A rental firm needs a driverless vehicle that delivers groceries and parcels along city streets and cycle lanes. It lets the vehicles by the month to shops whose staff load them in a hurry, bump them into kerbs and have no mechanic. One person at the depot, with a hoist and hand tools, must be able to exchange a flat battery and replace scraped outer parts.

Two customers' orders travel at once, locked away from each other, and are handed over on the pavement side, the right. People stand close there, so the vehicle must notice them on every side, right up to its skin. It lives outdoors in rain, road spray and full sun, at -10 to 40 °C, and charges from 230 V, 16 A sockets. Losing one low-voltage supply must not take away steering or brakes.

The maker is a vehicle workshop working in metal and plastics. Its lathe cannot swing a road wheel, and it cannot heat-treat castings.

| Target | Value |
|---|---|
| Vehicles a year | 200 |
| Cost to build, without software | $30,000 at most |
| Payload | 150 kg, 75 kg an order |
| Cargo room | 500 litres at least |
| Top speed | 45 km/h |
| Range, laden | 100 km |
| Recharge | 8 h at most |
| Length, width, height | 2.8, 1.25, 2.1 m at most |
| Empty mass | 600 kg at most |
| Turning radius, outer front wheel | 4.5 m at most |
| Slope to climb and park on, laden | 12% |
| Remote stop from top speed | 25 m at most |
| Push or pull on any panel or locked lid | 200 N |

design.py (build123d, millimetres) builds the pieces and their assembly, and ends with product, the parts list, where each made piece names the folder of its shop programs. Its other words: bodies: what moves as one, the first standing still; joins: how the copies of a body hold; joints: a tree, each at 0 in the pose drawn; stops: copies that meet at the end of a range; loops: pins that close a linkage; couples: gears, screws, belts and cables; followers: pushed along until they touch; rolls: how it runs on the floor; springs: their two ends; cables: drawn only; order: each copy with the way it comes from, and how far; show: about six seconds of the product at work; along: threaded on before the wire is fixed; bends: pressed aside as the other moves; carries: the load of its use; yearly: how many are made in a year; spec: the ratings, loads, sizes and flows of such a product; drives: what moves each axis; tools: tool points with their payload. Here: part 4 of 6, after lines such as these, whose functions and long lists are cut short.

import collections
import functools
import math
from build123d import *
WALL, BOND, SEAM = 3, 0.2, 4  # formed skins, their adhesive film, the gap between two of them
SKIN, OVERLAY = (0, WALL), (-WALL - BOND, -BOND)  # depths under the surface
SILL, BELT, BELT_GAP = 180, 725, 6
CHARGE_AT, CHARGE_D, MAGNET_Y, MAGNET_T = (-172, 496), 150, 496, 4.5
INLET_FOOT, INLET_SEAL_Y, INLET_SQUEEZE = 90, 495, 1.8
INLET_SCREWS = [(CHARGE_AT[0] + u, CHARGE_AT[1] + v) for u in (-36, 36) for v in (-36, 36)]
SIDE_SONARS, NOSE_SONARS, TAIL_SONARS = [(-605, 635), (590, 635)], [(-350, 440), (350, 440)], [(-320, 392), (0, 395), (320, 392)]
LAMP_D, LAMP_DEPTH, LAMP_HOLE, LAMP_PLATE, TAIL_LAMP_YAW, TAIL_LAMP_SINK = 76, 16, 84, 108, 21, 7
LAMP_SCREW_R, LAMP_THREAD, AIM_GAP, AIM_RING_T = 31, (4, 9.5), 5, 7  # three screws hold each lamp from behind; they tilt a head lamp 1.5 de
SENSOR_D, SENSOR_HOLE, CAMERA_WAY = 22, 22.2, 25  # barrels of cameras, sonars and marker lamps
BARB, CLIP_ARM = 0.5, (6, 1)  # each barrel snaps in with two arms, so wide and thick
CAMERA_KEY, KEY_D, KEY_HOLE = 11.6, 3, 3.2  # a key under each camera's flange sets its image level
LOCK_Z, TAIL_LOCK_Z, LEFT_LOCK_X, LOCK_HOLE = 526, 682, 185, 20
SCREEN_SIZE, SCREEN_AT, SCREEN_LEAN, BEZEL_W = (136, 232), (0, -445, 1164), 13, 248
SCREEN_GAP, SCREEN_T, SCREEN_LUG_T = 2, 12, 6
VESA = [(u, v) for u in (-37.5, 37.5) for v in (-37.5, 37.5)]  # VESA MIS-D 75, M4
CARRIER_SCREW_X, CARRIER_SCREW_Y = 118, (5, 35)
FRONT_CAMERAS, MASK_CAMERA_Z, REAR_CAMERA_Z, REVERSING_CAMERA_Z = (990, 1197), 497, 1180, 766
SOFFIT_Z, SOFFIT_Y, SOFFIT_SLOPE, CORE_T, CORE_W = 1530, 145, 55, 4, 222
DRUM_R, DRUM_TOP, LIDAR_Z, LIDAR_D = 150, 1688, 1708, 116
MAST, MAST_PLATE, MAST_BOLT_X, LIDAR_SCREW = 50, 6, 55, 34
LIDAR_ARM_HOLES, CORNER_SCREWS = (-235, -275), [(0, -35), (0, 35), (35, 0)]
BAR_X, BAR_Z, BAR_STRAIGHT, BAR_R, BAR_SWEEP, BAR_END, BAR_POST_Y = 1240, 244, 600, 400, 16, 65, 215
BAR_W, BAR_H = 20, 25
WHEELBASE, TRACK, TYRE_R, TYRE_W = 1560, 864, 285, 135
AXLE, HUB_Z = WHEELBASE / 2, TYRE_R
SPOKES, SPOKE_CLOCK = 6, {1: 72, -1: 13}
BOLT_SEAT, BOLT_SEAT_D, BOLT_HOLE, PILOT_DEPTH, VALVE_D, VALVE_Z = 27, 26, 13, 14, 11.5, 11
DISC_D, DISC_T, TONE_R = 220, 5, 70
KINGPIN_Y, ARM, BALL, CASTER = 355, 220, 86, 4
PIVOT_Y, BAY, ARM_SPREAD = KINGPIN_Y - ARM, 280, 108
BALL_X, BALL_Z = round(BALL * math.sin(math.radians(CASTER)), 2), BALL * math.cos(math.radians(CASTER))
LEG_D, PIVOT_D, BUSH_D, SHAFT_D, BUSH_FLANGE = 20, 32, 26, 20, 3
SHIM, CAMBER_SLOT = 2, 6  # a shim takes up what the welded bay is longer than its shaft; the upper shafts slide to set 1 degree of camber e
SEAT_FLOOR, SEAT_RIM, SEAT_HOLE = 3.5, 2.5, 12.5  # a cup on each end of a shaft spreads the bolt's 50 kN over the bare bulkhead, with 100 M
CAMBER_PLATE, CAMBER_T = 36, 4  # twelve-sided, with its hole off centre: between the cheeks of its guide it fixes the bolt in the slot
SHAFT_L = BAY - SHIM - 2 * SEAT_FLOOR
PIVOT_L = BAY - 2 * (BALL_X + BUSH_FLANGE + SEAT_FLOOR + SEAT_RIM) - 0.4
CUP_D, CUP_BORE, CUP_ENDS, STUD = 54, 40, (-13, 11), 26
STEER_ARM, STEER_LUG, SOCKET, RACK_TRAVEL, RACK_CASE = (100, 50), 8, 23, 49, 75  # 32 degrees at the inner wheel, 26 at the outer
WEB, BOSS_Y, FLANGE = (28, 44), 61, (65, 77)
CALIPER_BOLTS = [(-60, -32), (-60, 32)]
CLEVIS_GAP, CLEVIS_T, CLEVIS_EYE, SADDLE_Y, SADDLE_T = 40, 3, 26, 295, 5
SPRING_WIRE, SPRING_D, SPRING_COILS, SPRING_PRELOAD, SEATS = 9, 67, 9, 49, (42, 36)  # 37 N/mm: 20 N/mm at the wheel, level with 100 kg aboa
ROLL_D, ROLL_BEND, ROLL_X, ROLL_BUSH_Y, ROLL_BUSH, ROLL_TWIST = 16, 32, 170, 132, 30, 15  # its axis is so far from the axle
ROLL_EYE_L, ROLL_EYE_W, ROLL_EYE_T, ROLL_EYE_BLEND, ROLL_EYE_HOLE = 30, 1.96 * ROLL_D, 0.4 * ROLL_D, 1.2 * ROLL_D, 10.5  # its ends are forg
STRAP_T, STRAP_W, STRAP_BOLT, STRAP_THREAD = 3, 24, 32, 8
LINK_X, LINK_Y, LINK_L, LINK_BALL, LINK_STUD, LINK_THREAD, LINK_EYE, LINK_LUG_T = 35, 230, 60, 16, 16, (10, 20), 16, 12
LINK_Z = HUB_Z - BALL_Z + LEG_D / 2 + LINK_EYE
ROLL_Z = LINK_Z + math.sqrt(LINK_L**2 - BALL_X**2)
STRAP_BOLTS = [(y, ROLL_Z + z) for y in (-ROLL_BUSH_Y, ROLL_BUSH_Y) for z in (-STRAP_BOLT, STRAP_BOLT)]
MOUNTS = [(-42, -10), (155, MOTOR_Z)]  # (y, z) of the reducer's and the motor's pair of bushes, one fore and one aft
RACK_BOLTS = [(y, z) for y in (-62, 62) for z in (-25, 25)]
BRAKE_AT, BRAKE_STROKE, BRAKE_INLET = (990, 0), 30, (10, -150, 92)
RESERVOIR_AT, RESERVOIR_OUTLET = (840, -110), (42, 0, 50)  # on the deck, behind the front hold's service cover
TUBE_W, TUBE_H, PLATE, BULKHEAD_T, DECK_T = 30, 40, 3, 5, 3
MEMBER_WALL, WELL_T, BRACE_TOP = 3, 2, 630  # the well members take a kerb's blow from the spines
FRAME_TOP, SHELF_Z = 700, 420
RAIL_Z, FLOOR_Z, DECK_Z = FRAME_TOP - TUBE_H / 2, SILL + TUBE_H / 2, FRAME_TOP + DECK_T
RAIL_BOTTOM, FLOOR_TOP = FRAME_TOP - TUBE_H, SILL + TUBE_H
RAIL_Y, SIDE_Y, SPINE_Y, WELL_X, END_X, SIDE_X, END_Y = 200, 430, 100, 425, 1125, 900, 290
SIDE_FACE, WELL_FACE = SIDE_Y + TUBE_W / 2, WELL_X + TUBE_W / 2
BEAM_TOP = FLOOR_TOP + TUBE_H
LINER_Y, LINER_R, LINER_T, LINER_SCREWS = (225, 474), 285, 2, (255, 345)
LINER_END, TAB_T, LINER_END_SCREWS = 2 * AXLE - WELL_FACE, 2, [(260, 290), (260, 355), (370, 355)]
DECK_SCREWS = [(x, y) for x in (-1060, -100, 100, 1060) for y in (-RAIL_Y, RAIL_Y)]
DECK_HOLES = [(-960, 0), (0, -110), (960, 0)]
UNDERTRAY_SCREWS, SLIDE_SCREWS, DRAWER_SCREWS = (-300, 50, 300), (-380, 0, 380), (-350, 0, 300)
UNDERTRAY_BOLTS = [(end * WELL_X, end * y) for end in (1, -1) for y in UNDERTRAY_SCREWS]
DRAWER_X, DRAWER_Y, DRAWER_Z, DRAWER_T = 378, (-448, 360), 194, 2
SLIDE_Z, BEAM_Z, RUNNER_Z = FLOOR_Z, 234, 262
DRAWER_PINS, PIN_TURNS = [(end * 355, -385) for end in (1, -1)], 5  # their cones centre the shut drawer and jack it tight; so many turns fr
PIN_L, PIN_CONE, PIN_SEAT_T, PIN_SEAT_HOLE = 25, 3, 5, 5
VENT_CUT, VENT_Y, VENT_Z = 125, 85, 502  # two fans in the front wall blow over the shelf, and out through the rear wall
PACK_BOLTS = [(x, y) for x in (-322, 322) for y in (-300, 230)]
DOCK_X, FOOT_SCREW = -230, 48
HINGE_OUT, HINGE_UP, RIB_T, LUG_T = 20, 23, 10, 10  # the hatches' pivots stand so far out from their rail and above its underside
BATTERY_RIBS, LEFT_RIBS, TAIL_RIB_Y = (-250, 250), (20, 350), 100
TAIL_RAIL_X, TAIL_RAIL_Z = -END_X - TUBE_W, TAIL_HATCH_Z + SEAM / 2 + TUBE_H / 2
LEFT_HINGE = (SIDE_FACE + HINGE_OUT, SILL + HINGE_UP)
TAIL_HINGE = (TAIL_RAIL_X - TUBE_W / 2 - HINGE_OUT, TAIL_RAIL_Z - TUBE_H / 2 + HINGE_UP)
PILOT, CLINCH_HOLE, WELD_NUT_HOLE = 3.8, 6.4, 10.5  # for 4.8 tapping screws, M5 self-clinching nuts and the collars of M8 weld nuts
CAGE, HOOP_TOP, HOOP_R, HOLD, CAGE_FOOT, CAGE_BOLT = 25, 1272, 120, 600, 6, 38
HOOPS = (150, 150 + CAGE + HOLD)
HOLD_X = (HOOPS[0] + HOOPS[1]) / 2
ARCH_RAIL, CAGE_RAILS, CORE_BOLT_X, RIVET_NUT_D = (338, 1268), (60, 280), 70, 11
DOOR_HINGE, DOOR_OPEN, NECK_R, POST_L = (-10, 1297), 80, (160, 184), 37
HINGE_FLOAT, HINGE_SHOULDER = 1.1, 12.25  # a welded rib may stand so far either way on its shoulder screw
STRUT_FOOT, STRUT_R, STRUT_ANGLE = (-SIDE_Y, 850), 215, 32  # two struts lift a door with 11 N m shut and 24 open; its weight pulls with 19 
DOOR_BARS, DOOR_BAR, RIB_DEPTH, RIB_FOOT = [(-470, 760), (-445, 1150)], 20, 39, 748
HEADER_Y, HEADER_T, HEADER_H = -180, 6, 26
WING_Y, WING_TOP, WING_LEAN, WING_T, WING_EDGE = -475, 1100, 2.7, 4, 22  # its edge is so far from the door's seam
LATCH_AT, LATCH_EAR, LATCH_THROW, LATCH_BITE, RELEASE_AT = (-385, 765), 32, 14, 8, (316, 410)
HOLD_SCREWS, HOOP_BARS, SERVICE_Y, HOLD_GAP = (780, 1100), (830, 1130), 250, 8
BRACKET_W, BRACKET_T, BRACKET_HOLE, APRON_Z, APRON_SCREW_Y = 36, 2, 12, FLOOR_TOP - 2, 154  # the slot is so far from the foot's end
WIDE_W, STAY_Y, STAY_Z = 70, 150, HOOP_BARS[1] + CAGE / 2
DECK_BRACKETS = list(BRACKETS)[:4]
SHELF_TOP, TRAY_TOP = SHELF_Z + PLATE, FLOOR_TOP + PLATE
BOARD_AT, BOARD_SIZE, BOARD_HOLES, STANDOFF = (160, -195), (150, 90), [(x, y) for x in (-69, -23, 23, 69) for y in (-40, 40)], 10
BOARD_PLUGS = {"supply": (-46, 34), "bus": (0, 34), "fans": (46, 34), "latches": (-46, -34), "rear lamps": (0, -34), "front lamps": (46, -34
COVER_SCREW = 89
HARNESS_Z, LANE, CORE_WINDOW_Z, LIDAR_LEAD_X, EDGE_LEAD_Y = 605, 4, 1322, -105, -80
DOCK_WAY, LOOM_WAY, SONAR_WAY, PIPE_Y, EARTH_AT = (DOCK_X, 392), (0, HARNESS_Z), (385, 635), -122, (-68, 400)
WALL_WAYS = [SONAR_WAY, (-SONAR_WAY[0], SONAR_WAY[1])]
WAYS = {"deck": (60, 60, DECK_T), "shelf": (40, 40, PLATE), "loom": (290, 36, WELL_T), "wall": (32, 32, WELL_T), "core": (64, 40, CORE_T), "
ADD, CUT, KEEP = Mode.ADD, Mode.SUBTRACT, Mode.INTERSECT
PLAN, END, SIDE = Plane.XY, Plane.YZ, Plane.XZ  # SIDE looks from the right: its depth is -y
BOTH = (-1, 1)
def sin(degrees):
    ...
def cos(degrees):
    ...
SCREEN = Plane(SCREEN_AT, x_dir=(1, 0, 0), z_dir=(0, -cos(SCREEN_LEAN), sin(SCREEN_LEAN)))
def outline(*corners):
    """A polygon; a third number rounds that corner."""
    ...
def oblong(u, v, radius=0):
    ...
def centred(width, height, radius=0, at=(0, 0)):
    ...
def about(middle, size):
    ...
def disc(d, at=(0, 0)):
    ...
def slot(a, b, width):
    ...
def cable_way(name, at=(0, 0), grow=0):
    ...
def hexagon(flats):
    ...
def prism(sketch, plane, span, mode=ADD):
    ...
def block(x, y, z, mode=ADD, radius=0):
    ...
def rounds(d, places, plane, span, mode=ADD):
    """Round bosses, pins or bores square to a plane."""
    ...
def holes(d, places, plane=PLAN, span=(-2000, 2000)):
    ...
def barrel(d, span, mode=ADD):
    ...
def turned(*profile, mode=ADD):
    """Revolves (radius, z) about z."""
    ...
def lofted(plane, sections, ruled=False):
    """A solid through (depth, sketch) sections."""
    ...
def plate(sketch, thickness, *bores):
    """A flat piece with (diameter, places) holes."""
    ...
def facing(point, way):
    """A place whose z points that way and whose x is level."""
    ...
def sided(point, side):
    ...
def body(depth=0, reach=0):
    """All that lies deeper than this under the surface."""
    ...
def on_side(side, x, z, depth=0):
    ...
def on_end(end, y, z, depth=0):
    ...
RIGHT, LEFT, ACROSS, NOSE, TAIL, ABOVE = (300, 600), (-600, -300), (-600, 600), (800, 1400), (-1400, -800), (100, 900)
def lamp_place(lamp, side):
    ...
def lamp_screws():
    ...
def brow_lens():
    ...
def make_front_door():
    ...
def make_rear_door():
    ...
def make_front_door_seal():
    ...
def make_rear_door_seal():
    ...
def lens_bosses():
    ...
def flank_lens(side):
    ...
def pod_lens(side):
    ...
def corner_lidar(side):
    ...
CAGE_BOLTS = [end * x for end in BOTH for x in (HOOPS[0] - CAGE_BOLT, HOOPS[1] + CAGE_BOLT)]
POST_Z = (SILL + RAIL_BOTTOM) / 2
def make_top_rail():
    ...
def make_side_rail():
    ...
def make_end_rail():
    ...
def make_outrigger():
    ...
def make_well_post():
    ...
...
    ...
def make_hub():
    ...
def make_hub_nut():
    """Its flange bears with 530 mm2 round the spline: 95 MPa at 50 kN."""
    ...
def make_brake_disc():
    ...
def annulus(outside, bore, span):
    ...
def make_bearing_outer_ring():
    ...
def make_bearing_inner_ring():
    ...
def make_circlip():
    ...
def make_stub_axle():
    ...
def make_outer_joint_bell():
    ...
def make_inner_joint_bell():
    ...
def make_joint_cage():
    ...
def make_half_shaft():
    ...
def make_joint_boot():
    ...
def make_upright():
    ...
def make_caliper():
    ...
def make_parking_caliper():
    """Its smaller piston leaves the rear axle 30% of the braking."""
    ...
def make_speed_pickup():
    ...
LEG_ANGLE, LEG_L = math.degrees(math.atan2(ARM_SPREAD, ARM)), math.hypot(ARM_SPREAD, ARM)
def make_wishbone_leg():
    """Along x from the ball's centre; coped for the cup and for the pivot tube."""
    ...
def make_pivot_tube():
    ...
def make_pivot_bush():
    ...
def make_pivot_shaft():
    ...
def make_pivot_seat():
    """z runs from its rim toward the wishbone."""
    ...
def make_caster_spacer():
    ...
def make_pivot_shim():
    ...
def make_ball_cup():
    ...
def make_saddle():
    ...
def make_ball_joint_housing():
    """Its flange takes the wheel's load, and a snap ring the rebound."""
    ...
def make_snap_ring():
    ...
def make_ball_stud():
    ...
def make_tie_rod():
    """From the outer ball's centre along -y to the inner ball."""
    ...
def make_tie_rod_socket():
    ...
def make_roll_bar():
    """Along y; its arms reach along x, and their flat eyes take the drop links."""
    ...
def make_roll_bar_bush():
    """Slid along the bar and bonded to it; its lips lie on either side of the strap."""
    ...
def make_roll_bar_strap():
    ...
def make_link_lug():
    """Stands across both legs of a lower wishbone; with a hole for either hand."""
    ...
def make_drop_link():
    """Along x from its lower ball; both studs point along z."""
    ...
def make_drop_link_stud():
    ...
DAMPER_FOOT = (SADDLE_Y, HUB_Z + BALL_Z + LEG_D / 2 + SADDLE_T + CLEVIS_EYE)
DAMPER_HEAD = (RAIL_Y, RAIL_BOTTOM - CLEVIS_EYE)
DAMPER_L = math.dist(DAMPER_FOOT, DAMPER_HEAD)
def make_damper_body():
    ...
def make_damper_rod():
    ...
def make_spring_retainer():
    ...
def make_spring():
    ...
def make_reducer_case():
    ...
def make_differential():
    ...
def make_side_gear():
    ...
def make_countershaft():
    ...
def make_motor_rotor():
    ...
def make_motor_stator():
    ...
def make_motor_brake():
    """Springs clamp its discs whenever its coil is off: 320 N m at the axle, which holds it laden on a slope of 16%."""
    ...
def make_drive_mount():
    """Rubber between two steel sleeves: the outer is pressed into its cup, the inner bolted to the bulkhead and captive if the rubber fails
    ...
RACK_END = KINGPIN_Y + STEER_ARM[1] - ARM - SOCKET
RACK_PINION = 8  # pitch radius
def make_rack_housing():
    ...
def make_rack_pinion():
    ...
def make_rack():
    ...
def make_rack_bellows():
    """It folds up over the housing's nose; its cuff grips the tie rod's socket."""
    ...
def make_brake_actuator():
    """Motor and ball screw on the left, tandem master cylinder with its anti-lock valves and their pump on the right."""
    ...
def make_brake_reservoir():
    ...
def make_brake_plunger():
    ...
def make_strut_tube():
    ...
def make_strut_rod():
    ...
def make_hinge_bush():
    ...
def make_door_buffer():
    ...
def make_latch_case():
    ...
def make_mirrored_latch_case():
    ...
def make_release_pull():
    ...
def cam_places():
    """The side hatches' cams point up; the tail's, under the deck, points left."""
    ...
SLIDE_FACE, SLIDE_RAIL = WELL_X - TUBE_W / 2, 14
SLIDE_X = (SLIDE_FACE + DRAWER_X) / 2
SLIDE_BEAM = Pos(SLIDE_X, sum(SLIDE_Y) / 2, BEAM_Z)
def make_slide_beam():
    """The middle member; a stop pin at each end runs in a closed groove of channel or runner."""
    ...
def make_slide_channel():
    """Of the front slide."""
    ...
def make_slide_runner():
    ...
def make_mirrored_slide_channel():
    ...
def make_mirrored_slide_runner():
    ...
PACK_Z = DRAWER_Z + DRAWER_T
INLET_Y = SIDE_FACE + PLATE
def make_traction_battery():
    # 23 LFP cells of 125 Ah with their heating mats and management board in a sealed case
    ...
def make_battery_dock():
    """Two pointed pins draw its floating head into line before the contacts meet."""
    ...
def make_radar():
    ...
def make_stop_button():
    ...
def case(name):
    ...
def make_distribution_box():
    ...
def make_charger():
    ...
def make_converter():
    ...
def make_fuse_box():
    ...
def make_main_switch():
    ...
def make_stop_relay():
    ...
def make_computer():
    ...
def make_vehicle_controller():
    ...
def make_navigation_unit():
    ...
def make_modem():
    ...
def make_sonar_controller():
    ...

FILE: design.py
def make_inverter():
    return case("Inverter")


def make_small_battery():
    return case("Small battery")


def make_reserve_battery():
    return case("Reserve battery")


def make_stop_receiver():
    return case("Stop receiver")


def make_body_board():
    return plate(centred(*BOARD_SIZE), 1.6, (3.2, BOARD_HOLES))


def make_board_cover():
    length, width = BOARD_SIZE
    with BuildPart() as part:
        block(about(0, length + 10), about(0, width + 10), (0, 36), radius=5)
        block(about(0, 2 * COVER_SCREW + 16), (-10, 10), (0, 4), radius=4)
        block(about(0, length + 6), about(0, width + 6), (0, 34), CUT, 3)
        for x, y in BOARD_PLUGS.values():
            block(about(x, 26), about(y, 18), (30, 40), CUT, 3)
        holes(5.5, [(a * COVER_SCREW, 0) for a in BOTH])
    return part.part


def make_charge_inlet():
    with BuildPart() as part:
        rounds(CHARGE_D + 30, [CHARGE_AT], SIDE, (-520, -492))
        add(body(WALL + BOND), mode=KEEP, clean=False)
        prism(disc(2 * CHARGE_D, CHARGE_AT) - disc(CHARGE_D - 6, CHARGE_AT), SIDE, (-520, -INLET_SEAL_Y), CUT)
        rounds(70, [CHARGE_AT], SIDE, (-492, -INLET_Y))
        prism(centred(INLET_FOOT, INLET_FOOT, 8, CHARGE_AT), SIDE, (-INLET_Y - 8, -INLET_Y))
        holes(5, INLET_SCREWS, SIDE, (-INLET_Y - 8, -INLET_Y))
        holes(56, [CHARGE_AT], SIDE, (-520, -465))
        holes(80.4, [CHARGE_AT], SIDE, (-520, -MAGNET_Y))
        prism(disc(CHARGE_D + 3, CHARGE_AT) & oblong(ACROSS, (0, CHARGE_AT[1] - 48)), SIDE, (-520, -494), CUT)  # pressed here, the cap tips out
        rounds(20, [CHARGE_AT], SIDE, (-INLET_Y, -436))  # cable gland
    return part.part


def make_inlet_seal():
    with BuildPart() as part:
        prism(disc(CHARGE_D + 30, CHARGE_AT) - disc(CHARGE_D + 6, CHARGE_AT), SIDE, (-520, -INLET_SEAL_Y))
        add(body(WALL - INLET_SQUEEZE), mode=KEEP, clean=False)
    return part.part


def make_cap_magnet():
    return annulus(80, 60, (0, MAGNET_T))


def make_top_lidar():
    with BuildPart() as part:
        turned((0, 0), (LIDAR_D / 2, 0), (LIDAR_D / 2, 24), (50, 24), (50, 78), (LIDAR_D / 2, 78), (LIDAR_D / 2, 117, 7), (0, 117))
        with Locations((0, 0, 12)):
            with PolarLocations(LIDAR_D / 2, 4, 195, 36):  # cooling slots beside the socket
                Box(6, 3, 16, mode=CUT)
        rounds(14, [(0, 12)], END, (-LIDAR_D / 2, -40))
        holes(5, [(a * LIDAR_SCREW, b * LIDAR_SCREW) for a in BOTH for b in BOTH], PLAN, (0, 12))
    return part.part


def make_top_lidar_window():
    return annulus(LIDAR_D - 1, 100, (24, 78))


def make_corner_lidar():
    with BuildPart() as part:
        turned((0, 0), (52, 0), (52, 12), (50, 14), (50, 72), (55, 72), (55, 84, 5), (0, 89))
        holes(5, CORNER_SCREWS, PLAN, (0, 12))
    return part.part


def make_corner_lidar_ring():
    return annulus(110, 100, (61, 72))


def clip_arms():
    """Frees two arms from a sensor's barrel, with barbs that catch behind the skin."""
    (width, thickness), r, catch = CLIP_ARM, SENSOR_D / 2, -WALL - 0.1
    for side in BOTH:
        block(about(0, width + 2), sorted((side * (r - thickness - 1.4), side * (r + 1))), (-11, 0), CUT)
        arm = [(r - 0.4 - thickness, -11), (r - 0.4, -11), (r - 0.4, catch - 3.5), (SENSOR_HOLE / 2 + BARB, catch - 0.3), (SENSOR_HOLE / 2 + BARB, catch), (r - 0.4, catch), (r - 0.4, -1), (r - 0.4 - thickness, -1)]
        prism(outline(*[(side * y, z) for y, z in arm]), END, about(0, width))
    prism(disc(2 * SENSOR_D) - disc(SENSOR_HOLE + 2 * BARB - 0.02), PLAN, (-11, -1), CUT)


def make_driving_camera():
    with BuildPart() as part:
        turned((0, -20), (4.5, -20), (4.5, -13), (SENSOR_D / 2 - 1, -13), (SENSOR_D / 2, -12), (SENSOR_D / 2, 0), (13.5, 0), (13.5, 2.5), (9, 3), (8, 1.5), (5, 3.5), (0, 4))
        rounds(KEY_D, [(CAMERA_KEY, 0)], PLAN, (-2.5, 0))
    return part.part


def make_camera_nut():
    return plate(hexagon(25), 4, (SENSOR_D, [(0, 0)]))


def make_camera():
    """Its lead is drawn out through the hole and plugged into the keyed coaxial socket before it snaps in."""
    with BuildPart() as part:
        add(make_driving_camera())
        clip_arms()
    return part.part


def make_sonar():
    with BuildPart() as part:
        turned((0, -14), (SENSOR_D / 2, -14), (SENSOR_D / 2, 0), (23, 0), (22, 2.5), (10, 3), (10, 1), (8.5, 1), (8.5, 3), (0, 3))
        clip_arms()
    return part.part


def make_marker_lamp():
    with BuildPart() as part:
        turned((0, -14), (SENSOR_D / 2, -14), (SENSOR_D / 2, 0), (18, 0), (17, 9, 7), (0, 10))
        clip_arms()
    return part.part


def make_lamp(depth=LAMP_DEPTH):
    with BuildPart() as part:
        turned((0, -28), (18, -28), (24, -depth), (LAMP_D / 2 - 1, -depth), (LAMP_D / 2, -2), (22, 4, 40), (0, 5))
        holes(LAMP_THREAD[0], lamp_screws(), PLAN, (-depth, LAMP_THREAD[1] - depth))
    return part.part


def make_aiming_ring():
    return plate(disc(LAMP_D - 3), AIM_RING_T, (51, [(0, 0)]), (4.5, lamp_screws()))


def screen_outline():
    return centred(SCREEN_SIZE[0] + 10, SCREEN_SIZE[1] + 8, 6)


def make_touchscreen():
    """z runs outward from its back."""
    with BuildPart() as part:
        extrude(screen_outline(), SCREEN_T)
        holes(4, VESA, PLAN, (0, 7))
    return part.part


def make_screen_gasket():
    return plate(screen_outline() - centred(*SCREEN_SIZE, 5), SCREEN_GAP + 1)


def make_screen_carrier():
    """It comes out backward with the screen, through a service cover"""
    screws = [(way * CARRIER_SCREW_X, y) for way in BOTH for y in CARRIER_SCREW_Y]
    return plate(centred(2 * CARRIER_SCREW_X + 24, 100, 10), PLATE, (4.5, VESA), (5.5, screws), (30, [(0, 0)]))


def make_screen_lug():
    low, high = CARRIER_SCREW_Y[0] - 10, CARRIER_SCREW_Y[1] + 10
    hoop, tip = HOOPS[0] - CAGE / 2, CARRIER_SCREW_X - 12
    return plate(outline((hoop, low), (hoop, high), (tip, high, 6), (tip, low, 6)), SCREEN_LUG_T, (5, [(CARRIER_SCREW_X, y) for y in CARRIER_SCREW_Y]))


def make_scanner():
    with BuildPart() as part:
        block((-32, 32), (-30, 30), (-30, -WALL - 0.2), radius=4)
        block((-23, 23), (-20, 20), (-4, 0), radius=4)
        block((-15, 15), (-13, 13), (-2, 0), CUT, 2)
    return part.part


def make_speaker():
    face = -WALL - BOND
    with BuildPart() as part:
        turned((0, -45), (28, -45), (28, -28), (52, -9), (58, -9), (58, face), (49, face), (15, -22), (0, -18))
    return part.part


def make_satellite_antenna():
    return plate(disc(56), 12)


def make_radio_antenna():
    with BuildPart() as part:
        add(lofted(PLAN, [(z, centred(length, length - 52, length / 2 - 48)) for z, length in ((0, 150), (22, 150), (24, 162), (48, 160), (60, 136))], ruled=True))
    return part.part


def make_grommet(name):
    sheet = WAYS[name][2]
    with BuildPart() as part:
        for grow, span in ((1, (-2, 0)), (0, (0, sheet)), (3, (sheet, sheet + 2))):
            prism(cable_way(name, grow=grow), PLAN, span)
        prism(cable_way(name, grow=-2), PLAN, (-2, sheet + 2), CUT)
    return part.part


def make_filter_vent():
    half = VENT_CUT / 2
    with BuildPart() as part:
        block(about(0, 148), about(0, 148), (0, 10), radius=6)
        prism(centred(VENT_CUT - 0.4, VENT_CUT - 0.4, 3) - centred(VENT_CUT - 3.4, VENT_CUT - 3.4, 1.5), PLAN, (-14, 0))
        for side in BOTH:
            prism(outline((side * (half - 1), -WELL_T), (side * (half + 0.5), -WELL_T), (side * (half - 1), -10)), SIDE, (-20, 20))
        with Locations((0, 0, 10)):
            with GridLocations(0, 12, 1, 10):
                Box(116, 7, 20, mode=CUT)
    return part.part


def make_filter_fan():
    with BuildPart() as part:
        block((-60, 60), (-60, 60), (-39, -16), radius=6)
        holes(114, [(0, 0)])
        barrel(42, (-39, -16))
        with Locations((0, 0, -27)):
            with PolarLocations(38, 7):
                Box(39, 26, 1.5, rotation=(40, 0, 0))
        rounds(8, [(a * 52.5, b * 52.5) for a in BOTH for b in BOTH], PLAN, (-16, 2))
        add(make_filter_vent())
    return part.part


def make_earth_lug():
    with BuildPart() as part:
        add(plate(slot((0, 0), (-14, 0), 12), 0.8, (6.4, [(0, 0)])))
        rounds(5, [(-14, 0)], PLAN, (0, 10))
    return part.part


# ======== Standard parts ========

HEX_HEADS = {8: (13, 5.3), 10: (16, 6.4), 12: (18, 7.5)}
LOCK_NUTS = {6: (10, 5.2, 7), 8: (13, 6.8, 9.2), 10: (16, 8.4, 11.4)}


def make_bolt(d, length):
    flats, height = HEX_HEADS[d]
    with BuildPart() as part:
        extrude(hexagon(flats), height)
        barrel(d, (-length, 0))
    return part.part


def make_pivot_bolt():
    with BuildPart() as part:
        turned((0, -35), (6, -35), (6, 0), (13, 0), (13, 1.8), (7, 4), (0, 4))
        prism(hexagon(16), PLAN, (0, 11.5))
    return part.part


def make_nut(d):
    flats, height, overall = LOCK_NUTS[d]
    with BuildPart() as part:
        extrude(hexagon(flats), height)
        barrel(0.9 * flats, (height, overall))
        holes(d, [(0, 0)])
    return part.part


def make_cap_screw(d, length):
    with BuildPart() as part:
        barrel({3: 5.5, 4: 7, 5: 8.5, 6: 10, 8: 13}[d], (0, d))
        barrel(d, (-length, 0))
        prism(hexagon(0.8 * d), PLAN, (0.45 * d, d), CUT)
    return part.part


def make_tapping_screw():
    with BuildPart() as part:
        turned((0, -13), (0.5, -13), (2.4, -9.2), (2.4, 0), (4.55, 0), (4.55, 2.3), (3, 4), (0, 4))
        prism(hexagon(3), PLAN, (1.8, 4), CUT)
    return part.part


def make_shoulder_screw():
    """ISO 7379 8 x 12, M6; the origin is on the shoulder's end."""
    with BuildPart() as part:
        turned((0, -10), (3, -10), (3, 0), (4, 0), (4, HINGE_SHOULDER), (6.5, HINGE_SHOULDER), (6.5, HINGE_SHOULDER + 5.5), (0, HINGE_SHOULDER + 5.5))
        prism(hexagon(4), PLAN, (HINGE_SHOULDER + 2.2, 20), CUT)
    return part.part


def make_weld_nut():
    with BuildPart() as part:
        extrude(hexagon(13), 8)
        barrel(21, (0, 1.6))
        barrel(WELD_NUT_HOLE - 0.1, (-0.9, 0))
        holes(8, [(0, 0)])
    return part.part


def make_rivet_nut():
    return annulus(RIVET_NUT_D, 8, (-16, 0))


def make_clinch_nut():
    with BuildPart() as part:
        turned((2.5, -0.9), (CLINCH_HOLE / 2, -0.9), (CLINCH_HOLE / 2, 0), (4.35, 0), (4.35, 2), (2.5, 2))
    return part.part


def make_earth_stud():
    return plate(disc(6), 12)


def make_standoff():
    return annulus(4.2, 3, (0, STANDOFF))


# ======== Places ========

CORNERS = [(1, -1), (1, 1), (-1, -1), (-1, 1)]  # end, side
CORNER_NAMES = ["front right", "front left", "rear right", "rear left"]
FRONT, REAR = CORNERS[:2], CORNERS[2:]
ARMS = [(end, side, level) for end, side in CORNERS for level in BOTH]  # lower, then upper
X, Y, Z = Vector(1, 0, 0), Vector(0, 1, 0), Vector(0, 0, 1)
HERE, CROSSWISE, OVER = Location(), Rot(0, 0, 90), Rot(180, 0, 0)


def half_turn(way):
    return Rot(0, 0, 0 if way > 0 else 180)


def kingpin(end, side):
    return Pos(end * AXLE, side * KINGPIN_Y, HUB_Z) * Rot(0, -CASTER, 0)


def upright(end, side):
    return kingpin(end, side) * (HERE if side > 0 else OVER)


def hub(end, side, y=KINGPIN_Y):
    return facing((end * AXLE, side * y, HUB_Z), Y * side) * Rot(0, 0, side * SPOKE_CLOCK[end])


def ball(end, side, level):
    """At a wishbone's ball, with y pointing outward."""
    return Pos((kingpin(end, side) * Pos(0, 0, level * BALL)).position) * half_turn(side)


def pivot(end, side, level, x=0):
    return Vector(end * AXLE + x, side * PIVOT_Y, HUB_Z + level * BALL_Z)


def pivot_end(end, side, level, way):
    """On a bulkhead's outer face, looking out of the bay."""
    return facing(pivot(end, side, level, way * (BAY / 2 + BULKHEAD_T)), X * way)


def tie_stud(end, side):
    return kingpin(end, side) * Pos(*sided(STEER_ARM, side), STEER_LUG + STUD) * OVER


def tie_ball(end, side):
    return tie_stud(end, side).position


def between(x, foot, head, side=1):
    """At foot (y, z), with z pointing at head."""
    return Plane((x, side * foot[0], foot[1]), x_dir=X, z_dir=(0, side * (head[0] - foot[0]), head[1] - foot[1])).location


def damper(end, side):
    return between(end * AXLE, DAMPER_FOOT, DAMPER_HEAD, side)


def roll_bar(end, y=0):
    return Pos(end * (AXLE - ROLL_X), y, ROLL_Z) * half_turn(end)


def link_balls(end, side):
    """At the wishbone's lug, and at the bar's end."""
    x = end * (AXLE - LINK_X)
    return Vector(x + BALL_X, side * LINK_Y, LINK_Z), Vector(x, side * LINK_Y, ROLL_Z)


def drop_link(end, side):
    foot, head = link_balls(end, side)
    return Plane(foot, x_dir=head - foot, z_dir=Y * -side).location


def strut(x, way):
    """The rod points down throughout, so that the oil lies on its seal."""
    return between(x + way * (RIB_FACE + 1.5 * RIB_T), STRUT_TOP, STRUT_FOOT)


def standing(x, way=1, thickness=0):
    """For a plate drawn in (y, z): it reaches from x that way."""
    return END.offset(min(x, x + way * thickness)).location


def upended(x, y, z, way=1):
    """For a tube that stands upright, its drilled wall facing that way along x."""
    return Plane((x, y, z), x_dir=Z, z_dir=X * way).location


def in_well_wall(end, at):
    """On the wall's inner face, looking out of the bay."""
    return facing((end * (WELL_X - WELL_T / 2), *at), X * end)


def vent_places(end):
    return [in_well_wall(end, (side * VENT_Y, VENT_Z)) * Pos(0, 0, WELL_T) for side in BOTH]


def lamp_places(lamp):
    return [lamp_place(lamp, side) * Pos(0, 0, -TAIL_LAMP_SINK * (lamp[0] < 0)) for side in BOTH]


def lamp_screw_places(*lamps):
    return [place * Pos(*at, -LAMP_DEPTH - WALL) * OVER for lamp in lamps for place in lamp_places(lamp) for at in lamp_screws()]


def camera_places():
    ends = [on_end(1, 0, FRONT_CAMERAS[0], OVERLAY[0]), brow_lens(), on_end(1, 0, MASK_CAMERA_Z, OVERLAY[0]), on_end(-1, 0, REAR_CAMERA_Z, OVERLAY[0])]
    pods = [lens(side) * half_turn(-side) for lens in (pod_lens, flank_lens) for side in BOTH]
    return pods + [boss * Pos(0, 0, 13) for boss in lens_bosses()[::-1]] + ends


def sonar_places():
    return [on_side(side, *at) for side in BOTH for at in SIDE_SONARS] + [on_end(1, *at) for at in NOSE_SONARS] + [on_end(-1, *at) for at in TAIL_SONARS]


DRIVE = Pos(-AXLE, 0, HUB_Z)
RACK = Pos(tie_ball(1, 1).X, 0, tie_ball(1, 1).Z)
BRAKE = Pos(*BRAKE_AT, TRAY_TOP)
RESERVOIR = Pos(*RESERVOIR_AT, DECK_Z) * CROSSWISE
BOARD = Pos(*BOARD_AT, SHELF_Z + STANDOFF)
DOCK = Pos(DOCK_X, SIDE_Y, FLOOR_TOP)
RADARS = [Pos(end * END_X, 0, BEAM_TOP) * CROSSWISE for end in (1, -1)]
STOP = Pos(TAIL_RAIL_X, 0, TAIL_RAIL_Z + TUBE_H / 2) * CROSSWISE
LATCHES = {way: [Pos(x - way * HOOPS[0], LATCH_AT[0], DECK_Z) * half_turn(way) for _, x, into in STATIONS if into == way] for way in BOTH}
SCREEN_BACK = SCREEN.offset(-SCREEN_GAP - SCREEN_T).location
CAP_SEAT = facing((CHARGE_AT[0], MAGNET_Y, CHARGE_AT[1]), Y)
DRUM_GROMMET = facing((LIDAR_LEAD_X + 0.2, 0, DRUM_TOP + 1.95), (-sin(7), 0, cos(7)))
HATCH_PIVOTS = [facing((x - way * (RIB_T / 2 + HINGE_FLOAT), *LEFT_HINGE), X * way) for x, way in zip(LEFT_RIBS, (1, -1))]
HATCH_PIVOTS += [facing((TAIL_HINGE[0], side * (TAIL_RIB_Y - RIB_T / 2 - HINGE_FLOAT), TAIL_HINGE[1]), Y * side) for side in BOTH]

if __name__ == "__main__":

    def put(piece, places):
        return [place * piece for place in places]

    tapping_screw, shoulder_screw, lamp = make_tapping_screw(), make_shoulder_screw(), make_lamp()
    hubs, wheels = [hub(*c) for c in CORNERS], [hub(*c, TRACK / 2) for c in CORNERS]
    inner_joints = [hub(*c, PIVOT_Y) * OVER for c in REAR]
    joints = [place for pair in zip(inner_joints, hubs[2:]) for place in pair]
    eyes = [Vector(end * AXLE, side * y, z) for end, side in CORNERS for y, z in (DAMPER_FOOT, DAMPER_HEAD)]
    cheek = X * (CLEVIS_GAP / 2 + CLEVIS_T)
    core_bolts = [(a * CORE_BOLT_X, b * ARCH_RAIL[0]) for a in BOTH for b in BOTH]
    mast_z = SOFFIT_Z + CORE_T

    assembly = Compound(children=[
        *put(make_top_rail(), [Pos(0, side * RAIL_Y, RAIL_Z) for side in BOTH]),  # Top rail
        *put(make_side_rail(), [Pos(0, side * SIDE_Y, RAIL_Z) for side in BOTH]),  # Side rail
        *put(make_end_rail(), [Pos(end * END_X, 0, z) * CROSSWISE for z in (RAIL_Z, FLOOR_Z + TUBE_H) for end in (1, -1)]),  # End rail
        *put(make_outrigger(), [Pos(end * WELL_X, side * (RAIL_Y + SIDE_Y) / 2, RAIL_Z) * CROSSWISE for end, side in CORNERS]),  # Outrigger
        *put(make_well_post(), [upended(end * WELL_X, side * SIDE_Y, POST_Z, end) for end, side in CORNERS]),  # Well post
        *put(make_well_member(), [Pos(end * WELL_X, 0, FLOOR_Z) * half_turn(end) * CROSSWISE for end in (1, -1)]),  # Well member
        *put(make_shelf_rail(), [Pos(0, side * SIDE_Y, SHELF_Z - TUBE_H / 2) for side in BOTH]),  # Shelf rail
        Pos(0, SIDE_Y, FLOOR_Z) * make_sill_rail(),  # Sill rail-1
        *put(make_spine(), [Pos(end * (WELL_X + END_X + TUBE_W) / 2, side * SPINE_Y, FLOOR_Z) for end, side in CORNERS]),  # Spine
        *put(make_tail_post(), [upended(-END_X, side * SPINE_Y, (BEAM_TOP + TAIL_RAIL_Z + TUBE_H / 2) / 2) for side in BOTH]),  # Tail post
        Pos(TAIL_RAIL_X, 0, TAIL_RAIL_Z) * CROSSWISE * make_tail_rail(),  # Tail rail-1
        *put(make_bulkhead(), [standing(end * AXLE + way * BAY / 2, way, BULKHEAD_T) for end in (1, -1) for way in (1, -1)]),  # Bulkhead
        *put(make_well_wall(), [standing(end * WELL_X - WELL_T / 2) for end in (1, -1)]),  # Well wall
        *put(make_brace(), [Pos(end * (WELL_X + (WELL_T + BRACE_RUN) / 2), side * RAIL_Y, BRACE_TOP - BRACE_RUN / 2) * half_turn(end) * Rot(0, -45, 0) for end, side in CORNERS]),  # Brace
        *put(make_lidar_boom(), [corner_lidar(side) * Pos(0, 0, RAIL_Z) * (HERE if side > 0 else OVER) for side in BOTH]),  # Lidar boom
        *put(make_pin_lug(), [Pos(x, y, SILL) * half_turn(x) for x, y in DRAWER_PINS]),  # Pin lug
        *put(make_filter_fan(), vent_places(1)),  # Filter fan
        *put(make_filter_vent(), vent_places(-1)),  # Filter vent
        *put(make_grommet("loom"), [in_well_wall(end, LOOM_WAY) for end in (1, -1)]),  # Loom grommet
        *put(make_grommet("wall"), [in_well_wall(end, at) for end in (1, -1) for at in WALL_WAYS]),  # Wall grommet
        Pos(*DOCK_WAY, SHELF_Z) * make_grommet("shelf"),  # Shelf grommet-1
        *put(make_harness_bridge(), [Pos(end * (WELL_X + 150), 0, 0) for end in (1, -1)]),  # Harness bridge
        *put(make_toe_lug(), [Pos(tie_ball(-1, 1).X, side * (RACK_END - 6) + 6, tie_ball(-1, 1).Z) * SIDE.location for side in BOTH]),  # Toe lug
        *put(make_clevis(), [Pos(eye) * (OVER if k % 2 else HERE) * Pos(0, 0, -CLEVIS_EYE) for k, eye in enumerate(eyes)]),  # Clevis
        *put(make_hatch_lug(), [Plane(p.position, x_dir=out, z_dir=-Plane(p).z_dir).location for p, out in zip(HATCH_PIVOTS, (Y, Y, -X, -X))]),  # Hatch lug
        *put(make_lock_keeper(), [Pos(0, -SIDE_FACE, 0) * SIDE.location, Pos(LEFT_LOCK_X, SIDE_FACE + PLATE, 0) * SIDE.location]),  # Lock keeper
        cam_places()[2] * standing(-LUG_T / 2) * make_tail_keeper(),  # Tail keeper-1
        Pos(0, INLET_Y, 0) * SIDE.location * make_inlet_bracket(),  # Inlet bracket-1
        *put(make_liner_tab(), [Pos(end * (LINER_END + TAB_T / 2), 0, 0) * half_turn(side) * standing(-TAB_T / 2) for end, side in CORNERS]),  # Liner tab
        *put(make_camber_guide(), [pivot_end(*c, 1, way) for c in CORNERS for way in BOTH]),  # Camber guide
        *put(make_bar_post(), [facing((BAR_X - BAR_W / 2, side * BAR_POST_Y, BAR_Z), X) for side in BOTH]),  # Bar post
        *put(make_apron_bracket(), bracket_places("Apron bracket")),  # Apron bracket
        *put(tapping_screw, [Pos(end * END_X, side * APRON_SCREW_Y, APRON_Z) * OVER for end, side in CORNERS]),  # Apron screw
        Pos(0, 0, SHELF_Z) * make_shelf(),  # Shelf-1
        Pos(0, 0, FLOOR_TOP) * make_front_tray(),  # Front tray-1
        Pos(0, 0, FLOOR_TOP) * make_rear_tray(),  # Rear tray-1
        Pos(0, 0, SILL - 2) * make_undertray(),  # Undertray-1
        *put(make_bolt(8, 16), [Pos(*at, SILL - 2) * OVER for at in UNDERTRAY_BOLTS]),  # Undertray bolt
        *put(make_rivet_nut(), [Pos(*at, SILL) * OVER for at in UNDERTRAY_BOLTS]),  # Undertray nut
        *put(make_wheel_liner(), [half_turn(end) * Pos(AXLE, 0, 0) for end in (1, -1)]),  # Wheel liner
        *put(make_mirrored_wheel_liner(), [half_turn(end) * Pos(AXLE, 0, 0) for end in (1, -1)]),  # Mirrored wheel liner
        *put(tapping_screw, [facing((end * (WELL_FACE + LINER_T), side * SIDE_Y, z), X * end) for end, side in CORNERS for z in LINER_SCREWS]),  # Liner screw
        *put(tapping_screw, [facing((end * (LINER_END - LINER_T), side * y, z), X * -end) for end, side in CORNERS for y, z in LINER_END_SCREWS]),  # Liner end screw

        *put(make_wishbone_leg(), [ball(*arm) * Rot(0, 90 - 90 * way, 0) * Rot(0, 0, LEG_ANGLE - 90) for arm in ARMS for way in BOTH]),  # Wishbone leg
        *put(make_pivot_tube(), [facing(pivot(*arm, -arm[2] * BALL_X), X) for arm in ARMS]),  # Pivot tube
        *put(make_ball_cup(), [ball(*arm) * (OVER if arm[2] > 0 else HERE) for arm in ARMS]),  # Ball cup

        *put(make_saddle(), [ball(*c, 1) * Pos(0, SADDLE_Y - KINGPIN_Y, LEG_D / 2) for c in CORNERS]),  # Saddle
        *put(make_link_lug(), [ball(*c, -1) * Pos(0, LINK_Y - LINK_STUD - KINGPIN_Y, LEG_D / 2) * SIDE.location for c in CORNERS]),  # Link lug
        *put(make_pivot_bush(), [facing(pivot(*arm, way * PIVOT_L / 2 - arm[2] * BALL_X), X * way) for arm in ARMS for way in BOTH]),  # Pivot bush
        *put(make_pivot_shaft(), [facing(pivot(*arm, -arm[2] * SHIM / 2), X) for arm in ARMS]),  # Pivot shaft
        *put(make_pivot_seat(), [facing(pivot(*arm, way * (SHAFT_L / 2 - SEAT_RIM) - arm[2] * SHIM / 2), X * -way) for arm in ARMS for way in BOTH]),  # Pivot seat
        *put(make_caster_spacer(), [facing(pivot(*arm, arm[2] * (BAY / 2 - SHIM - SEAT_FLOOR - SEAT_RIM)), X * -arm[2]) for arm in ARMS]),  # Caster spacer
        *put(make_pivot_shim(), [facing(pivot(*arm, arm[2] * BAY / 2), X * -arm[2]) for arm in ARMS]),  # Pivot shim
        *put(make_camber_plate(), [pivot_end(*c, 1, way) for c in CORNERS for way in BOTH]),  # Camber plate
        *put(make_pivot_bolt(), [pivot_end(*arm, way) * Pos(0, 0, CAMBER_T * (arm[2] > 0)) for arm in ARMS for way in BOTH]),  # Pivot bolt
        *put(make_ball_joint_housing(), [ball(*arm) * (OVER if arm[2] > 0 else HERE) for arm in ARMS]),  # Ball joint housing
        *put(make_snap_ring(), [ball(*arm) * (OVER if arm[2] > 0 else HERE) for arm in ARMS]),  # Snap ring
        *put(make_ball_stud(), [kingpin(end, side) * Pos(0, 0, level * BALL) * (OVER if level > 0 else HERE) for end, side, level in ARMS]),  # Ball stud
        *put(make_upright(), [upright(*c) for c in CORNERS]),  # Upright
        *put(make_tie_rod(), [Pos(tie_ball(*c)) * half_turn(c[1]) for c in CORNERS]),  # Tie rod
        *put(make_ball_stud(), [tie_stud(*c) for c in CORNERS]),  # Tie rod stud
        *put(make_tie_rod_socket(), [facing(tie_ball(*c) - Y * c[1] * ARM, Y * c[1]) for c in CORNERS]),  # Tie rod socket
        *put(make_damper_body(), [damper(*c) for c in CORNERS]),  # Damper body
        *put(make_damper_rod(), [damper(*c) for c in CORNERS]),  # Damper rod
        *put(make_spring(), [damper(*c) * Pos(0, 0, SEATS[0]) for c in CORNERS]),  # Spring
        *put(make_spring_retainer(), [damper(*c) * Pos(0, 0, DAMPER_L - SEATS[1]) for c in CORNERS]),  # Spring retainer
        *put(make_bolt(10, 60), [facing(eye + cheek, X) for eye in eyes]),  # Damper bolt
        *put(make_nut(10), [facing(eye - cheek, -X) for eye in eyes]),  # Damper nut
        *put(make_roll_bar(), map(roll_bar, (1, -1))),  # Roll bar
        *put(make_roll_bar_bush(), [roll_bar(end, side * ROLL_BUSH_Y) for end, side in CORNERS]),  # Roll bar bush
        *put(make_roll_bar_strap(), [roll_bar(end, side * ROLL_BUSH_Y) for end, side in CORNERS]),  # Roll bar strap
        *put(make_bolt(STRAP_THREAD, 16), [facing((end * (AXLE - BAY / 2 - BULKHEAD_T - STRAP_T), *at), X * -end) for end in (1, -1) for at in STRAP_BOLTS]),  # Strap bolt
        *put(make_drop_link(), [drop_link(*c) for c in CORNERS]),  # Drop link
        *put(make_drop_link_stud(), [facing(at, Y * -c[1]) for c in CORNERS for at in link_balls(*c)]),  # Drop link stud
        *put(make_nut(LINK_THREAD[0]), [facing(link_balls(*c)[1], Y * -c[1]) * Pos(0, 0, LINK_STUD + ROLL_EYE_T) for c in CORNERS]),  # Drop link nut

        *put(make_bearing_outer_ring(), hubs),  # Bearing outer ring
        *put(make_bearing_inner_ring(), hubs),  # Bearing inner ring
        *put(make_circlip(), hubs),  # Circlip
        *put(make_hub(), hubs),  # Hub
        *put(make_stub_axle(), hubs[:2]),  # Stub axle
        *put(make_hub_nut(), [place * Pos(0, 0, FLANGE[1]) for place in hubs]),  # Hub nut
        *put(make_brake_disc(), [place * Pos(0, 0, FLANGE[1]) for place in hubs]),  # Brake disc
        *put(make_caliper(), [upright(*c) for c in FRONT]),  # Caliper
        *put(make_parking_caliper(), [upright(*c) for c in REAR]),  # Parking caliper
        *put(make_bolt(10, 30), [upright(*c) * facing((x, WEB[0], z), -Y) for c in CORNERS for x, z in CALIPER_BOLTS]),  # Caliper bolt
        *put(make_speed_pickup(), [upright(*c) * facing((TONE_R, 0, 0), Y) for c in CORNERS]),  # Speed pickup
        *put(make_wheel(), wheels),  # Wheel
        *put(make_tyre(), wheels),  # Tyre
        *put(make_tyre_valve(), wheels),  # Tyre valve
        *put(make_wheel_cap(), wheels),  # Wheel cap
        *put(make_wheel_bolt(), [place * Pos(*at, BOLT_SEAT) for place in wheels for at in wheel_bolts()]),  # Wheel bolt

        DRIVE * make_reducer_case(),  # Reducer case-1
        DRIVE * make_motor_stator(),  # Motor stator-1
        DRIVE * make_motor_brake(),  # Motor brake-1
        DRIVE * make_motor_rotor(),  # Motor rotor-1
        DRIVE * make_countershaft(),  # Countershaft-1
        DRIVE * make_differential(),  # Differential-1
        *put(make_side_gear(), [hub(*c, 0) for c in REAR]),  # Side gear
        *put(make_drive_mount(), [DRIVE * facing((0, *at), X * way) for at in MOUNTS for way in BOTH]),  # Drive mount
        *put(make_bolt(12, 25), [DRIVE * facing((way * (BAY / 2 + BULKHEAD_T), *at), X * way) for at in MOUNTS for way in BOTH]),  # Mount bolt
        *put(make_inner_joint_bell(), inner_joints),  # Inner joint bell
        *put(make_outer_joint_bell(), hubs[2:]),  # Outer joint bell
        *put(make_joint_cage(), joints),  # Joint cage
        *put(make_joint_boot(), joints),  # Joint boot
        *put(make_half_shaft(), hubs[2:]),  # Half shaft
        RACK * make_rack_housing(),  # Rack housing-1
        RACK * make_rack(),  # Rack-1
        RACK * Pos(-9.5 - RACK_PINION, 0, 0) * make_rack_pinion(),  # Rack pinion-1
        *put(make_rack_bellows(), [RACK * facing(Y * side * RACK_CASE, Y * side) for side in BOTH]),  # Rack bellows
        *put(make_bolt(8, 16), [facing((AXLE + BAY / 2 + BULKHEAD_T, y, RACK.position.Z + z), X) for y, z in RACK_BOLTS]),  # Rack bolt
        BRAKE * make_brake_actuator(),  # Brake actuator-1
        BRAKE * make_brake_plunger(),  # Brake plunger-1

        HERE * make_drawer(),  # Drawer-1
        HERE * make_slide_channel(),  # Slide channel-1
        HERE * make_slide_runner(),  # Slide runner-1
        half_turn(-1) * make_mirrored_slide_channel(),  # Mirrored slide channel-1
        half_turn(-1) * make_mirrored_slide_runner(),  # Mirrored slide runner-1
        *put(make_slide_beam(), [SLIDE_BEAM, Pos(-2 * SLIDE_X, 0, 0) * SLIDE_BEAM * Rot(0, 180, 0)]),  # Slide beam
        *put(make_cap_screw(6, 12), [facing((end * (SLIDE_FACE + MEMBER_WALL), y, SLIDE_Z), X * end) for end in (1, -1) for y in SLIDE_SCREWS]),  # Slide screw
        *put(make_member_plug(), [facing((end * WELL_FACE, y, SLIDE_Z), X * end) for end in (1, -1) for y in SLIDE_SCREWS]),  # Member plug
        *put(make_cap_screw(6, 10), [facing((end * (DRAWER_X - DRAWER_T), y, RUNNER_Z), X * -end) for end in (1, -1) for y in DRAWER_SCREWS]),  # Drawer screw
        *put(make_pin_seat(), [Pos(x, y, PACK_Z) for x, y in DRAWER_PINS]),  # Pin seat
        *put(make_drawer_pin(), [Pos(x, y, PACK_Z + PIN_CONE - PIN_L) * OVER for x, y in DRAWER_PINS]),  # Drawer pin
        HERE * make_traction_battery(),  # Traction battery-1
        *put(make_bolt(8, 16), [Pos(x, y, PACK_Z + 6) for x, y in PACK_BOLTS]),  # Battery bolt
        *put(make_weld_nut(), [Pos(x, y, DRAWER_Z) * OVER for x, y in PACK_BOLTS]),  # Battery nut
        DOCK * make_battery_dock(),  # Battery dock-1
        *put(make_radar(), RADARS),  # Radar
        STOP * make_stop_button(),  # Stop button-1
        *put(tapping_screw, [place * Pos(a * FOOT_SCREW, 0, 3) for place in (DOCK, *RADARS, STOP) for a in BOTH]),  # Foot screw
        *put(make_distribution_box(), case_places("Distribution box")),  # Distribution box
        *put(make_charger(), case_places("Charger")),  # Charger
        *put(make_converter(), case_places("Converter")),  # Converter
        *put(make_fuse_box(), case_places("Fuse box")),  # Fuse box
        *put(make_computer(), case_places("Computer")),  # Computer
        *put(make_vehicle_controller(), case_places("Vehicle controller")),  # Vehicle controller
        *put(make_navigation_unit(), case_places("Navigation unit")),  # Navigation unit
        *put(make_modem(), case_places("Modem")),  # Modem
        *put(make_sonar_controller(), case_places("Sonar controller")),  # Sonar controller
        *put(make_inverter(), case_places("Inverter")),  # Inverter
        *put(make_small_battery(), case_places("Small battery")),  # Small battery
        *put(make_reserve_battery(), case_places("Reserve battery")),  # Reserve battery
        *put(make_stop_receiver(), case_places("Stop receiver")),  # Stop receiver
        *put(make_stop_relay(), case_places("Stop relay")),  # Stop relay
        *put(make_main_switch(), case_places("Main switch")),  # Main switch
        BOARD * make_body_board(),  # Body board-1
        *put(make_standoff(), [BOARD * Pos(u, v, -STANDOFF) for u, v in BOARD_HOLES]),  # Standoff
        *put(make_cap_screw(3, 8), [BOARD * Pos(u, v, 1.6) for u, v in BOARD_HOLES]),  # Board screw
        Pos(*BOARD_AT, SHELF_TOP) * make_board_cover(),  # Board cover-1
        *put(make_cap_screw(5, 10), [Pos(x, y, z + 4) for x, y, z in CASE_SCREWS]),  # Case screw
        *put(make_clinch_nut(), [Pos(x, y, z - PLATE) * OVER for x, y, z in CASE_SCREWS]),  # Case nut
        Pos(*EARTH_AT, SHELF_Z) * make_earth_stud(),  # Earth stud-1
        Pos(*EARTH_AT, SHELF_TOP) * make_earth_lug(),  # Earth lug-1
        Pos(*EARTH_AT, SHELF_TOP + 0.8) * make_nut(6),  # Earth nut-1
        Pos(*RELEASE_AT, SHELF_TOP) * make_release_pull(),  # Release pull-1

        Pos(0, 0, FRAME_TOP) * make_deck(),  # Deck-1
        *put(tapping_screw, [Pos(x, y, DECK_Z) for x, y in DECK_SCREWS]),  # Deck screw
        HERE * make_right_deck_seal(),  # Right deck seal-1
        HERE * make_left_deck_seal(),  # Left deck seal-1
        HERE * make_nose_deck_seal(),  # Nose deck seal-1
        HERE * make_tail_deck_seal(),  # Tail deck seal-1
        *put(make_grommet("deck"), [Pos(x, y, FRAME_TOP) for x, y in DECK_HOLES]),  # Deck grommet
        RESERVOIR * make_brake_reservoir(),  # Brake reservoir-1
        *put(tapping_screw, [RESERVOIR * Pos(a * FOOT_SCREW, 0, 3) for a in BOTH]),  # Reservoir screw
        *put(make_upper_side_bracket(), bracket_places("Upper side bracket")),  # Upper side bracket
        *put(make_lower_side_bracket(), bracket_places("Lower side bracket")),  # Lower side bracket
        *put(make_cap_bracket(), bracket_places("Cap bracket")),  # Cap bracket
        *put(make_fascia_bracket(), bracket_places("Fascia bracket")),  # Fascia bracket
        *put(tapping_screw, map(Pos, bracket_screws(DECK_BRACKETS))),  # Bracket screw
        *put(make_front_cap_stay(), bracket_places("Front cap stay")),  # Front cap stay
        *put(make_rear_cap_stay(), bracket_places("Rear cap stay")),  # Rear cap stay
        *put(tapping_screw, [Pos(end * HOOPS[1], side * STAY_Y, STAY_Z + BRACKET_T) for end, side in CORNERS]),  # Stay screw
        *put(make_bonding_pad(), pad_places(BRACKET_W)),  # Bonding pad
        *put(make_bonding_pad(WIDE_W), pad_places(WIDE_W)),  # Wide bonding pad
        *put(make_hoop(), [Pos(x, 0, 0) for _, x, _ in STATIONS]),  # Hoop
        *put(make_cage_foot(), [Pos(x, side * SIDE_Y, DECK_Z) * half_turn(-way) for _, x, way in STATIONS for side in BOTH]),  # Cage foot
        *put(make_cage_rail(), [Pos(end * HOLD_X, y, HOOP_TOP) for end in (1, -1) for y in CAGE_RAILS]),  # Cage rail
        *put(make_hoop_bar(), [facing((x, 0, z), X * way) for _, x, way in STATIONS for z in HOOP_BARS]),  # Hoop bar
        *put(make_arch_rail(), [Pos(0, side * ARCH_RAIL[0], ARCH_RAIL[1]) for side in BOTH]),  # Arch rail
        standing(HOOPS[0] + BOW_FACE, -1, RIB_T) * make_front_pillar_bow(),  # Front pillar bow-1
        standing(HOOPS[1] - BOW_FACE) * make_front_bow(),  # Front bow-1
        standing(-HOOPS[0] - BOW_FACE) * make_rear_pillar_bow(),  # Rear pillar bow-1
        standing(-HOOPS[1] + BOW_FACE, -1, RIB_T) * make_rear_bow(),  # Rear bow-1
        HERE * make_front_pillar_bead(),  # Front pillar bead-1
        HERE * make_front_bead(),  # Front bead-1
        HERE * make_rear_pillar_bead(),  # Rear pillar bead-1
        HERE * make_rear_bead(),  # Rear bead-1
        *put(make_pivot_post(), [facing((x + way * face, *at), X * way) for _, x, way in STATIONS for face, at in DOOR_PINS[:3]]),  # Pivot post
        *put(make_screen_lug(), [SCREEN_BACK, SCREEN_BACK * Pos(0, 0, SCREEN_LUG_T) * Rot(0, 180, 0)]),  # Screen lug
        *put(make_bolt(8, 25), [Pos(x, side * SIDE_Y, HOOP_FOOT) for x in CAGE_BOLTS for side in BOTH]),  # Cage bolt
        *put(make_rivet_nut(), [Pos(x, side * SIDE_Y, FRAME_TOP) for x in CAGE_BOLTS for side in BOTH]),  # Rail nut
        *put(tapping_screw, [Pos(end * AXLE, side * SIDE_Y, RAIL_BOTTOM - LINER_T) * OVER for end, side in CORNERS]),  # Liner top screw
        *put(make_hold_seal(), [Pos(end * HOLD_X, 0, 0) for end in (1, -1)]),  # Hold seal
        *put(make_hold_liner(), [Pos(end * HOLD_X, 0, 0) for end in (1, -1)]),  # Hold liner
        *put(tapping_screw, [facing((x + way * (CAGE / 2 + WALL), side * SIDE_Y, z), X * way) for _, x, way in STATIONS for side in BOTH for z in HOLD_SCREWS]),  # Hold screw
        *put(make_service_cover(), [standing(x + way * (CAGE / 2 + WALL), way, WALL) for _, x, way in STATIONS]),  # Service cover
        *put(tapping_screw, [facing((x + way * (CAGE / 2 + 2 * WALL), *at), X * way) for _, x, way in STATIONS for at in SERVICE_SCREWS]),  # Service screw

        HERE * make_front_door(),  # Front door-1
        HERE * make_rear_door(),  # Rear door-1
        standing(HOOPS[0] + RIB_FACE) * make_front_latch_rib(),  # Front latch rib-1
        standing(HOOPS[1] - RIB_FACE, -1, RIB_T) * make_front_door_rib(),  # Front door rib-1
        standing(-HOOPS[0] - RIB_FACE, -1, RIB_T) * make_rear_latch_rib(),  # Rear latch rib-1
        standing(-HOOPS[1] + RIB_FACE) * make_rear_door_rib(),  # Rear door rib-1
        *put(make_door_bar(), [Pos(end * HOLD_X, *at) for end in (1, -1) for at in DOOR_BARS]),  # Door bar
        SIDE.offset(-HEADER_Y - HEADER_T / 2).location * make_front_door_header(),  # Front door header-1
        SIDE.offset(-HEADER_Y - HEADER_T / 2).location * make_rear_door_header(),  # Rear door header-1
        *put(make_door_wing(), [WING.offset(-WING_T).location, WING.location * Rot(0, 180, 0)]),  # Door wing
        HERE * make_front_door_bead(),  # Front door bead-1
        HERE * make_rear_door_bead(),  # Rear door bead-1
        *put(make_hinge_bush(), [facing((x + way * RIB_FACE, *DOOR_HINGE), X * way) for _, x, way in STATIONS]),  # Hinge bush
        HERE * make_front_door_seal(),  # Front door seal-1
        HERE * make_rear_door_seal(),  # Rear door seal-1
        *put(make_strut_tube(), [strut(x, way) for _, x, way in STATIONS]),  # Strut tube
        *put(make_strut_rod(), [strut(x, way) for _, x, way in STATIONS]),  # Strut rod
        *put(shoulder_screw, [facing((x + way * face, *at), X * way) for _, x, way in STATIONS for face, at in DOOR_PINS]),  # Door screw
        *put(make_door_buffer(), [facing((x + way * (BOW_FACE + POST_L), *DOOR_STOP), X * way) for _, x, way in STATIONS]),  # Door buffer
        *put(make_latch_case(), LATCHES[1]),  # Latch case
        *put(make_mirrored_latch_case(), LATCHES[-1]),  # Mirrored latch case
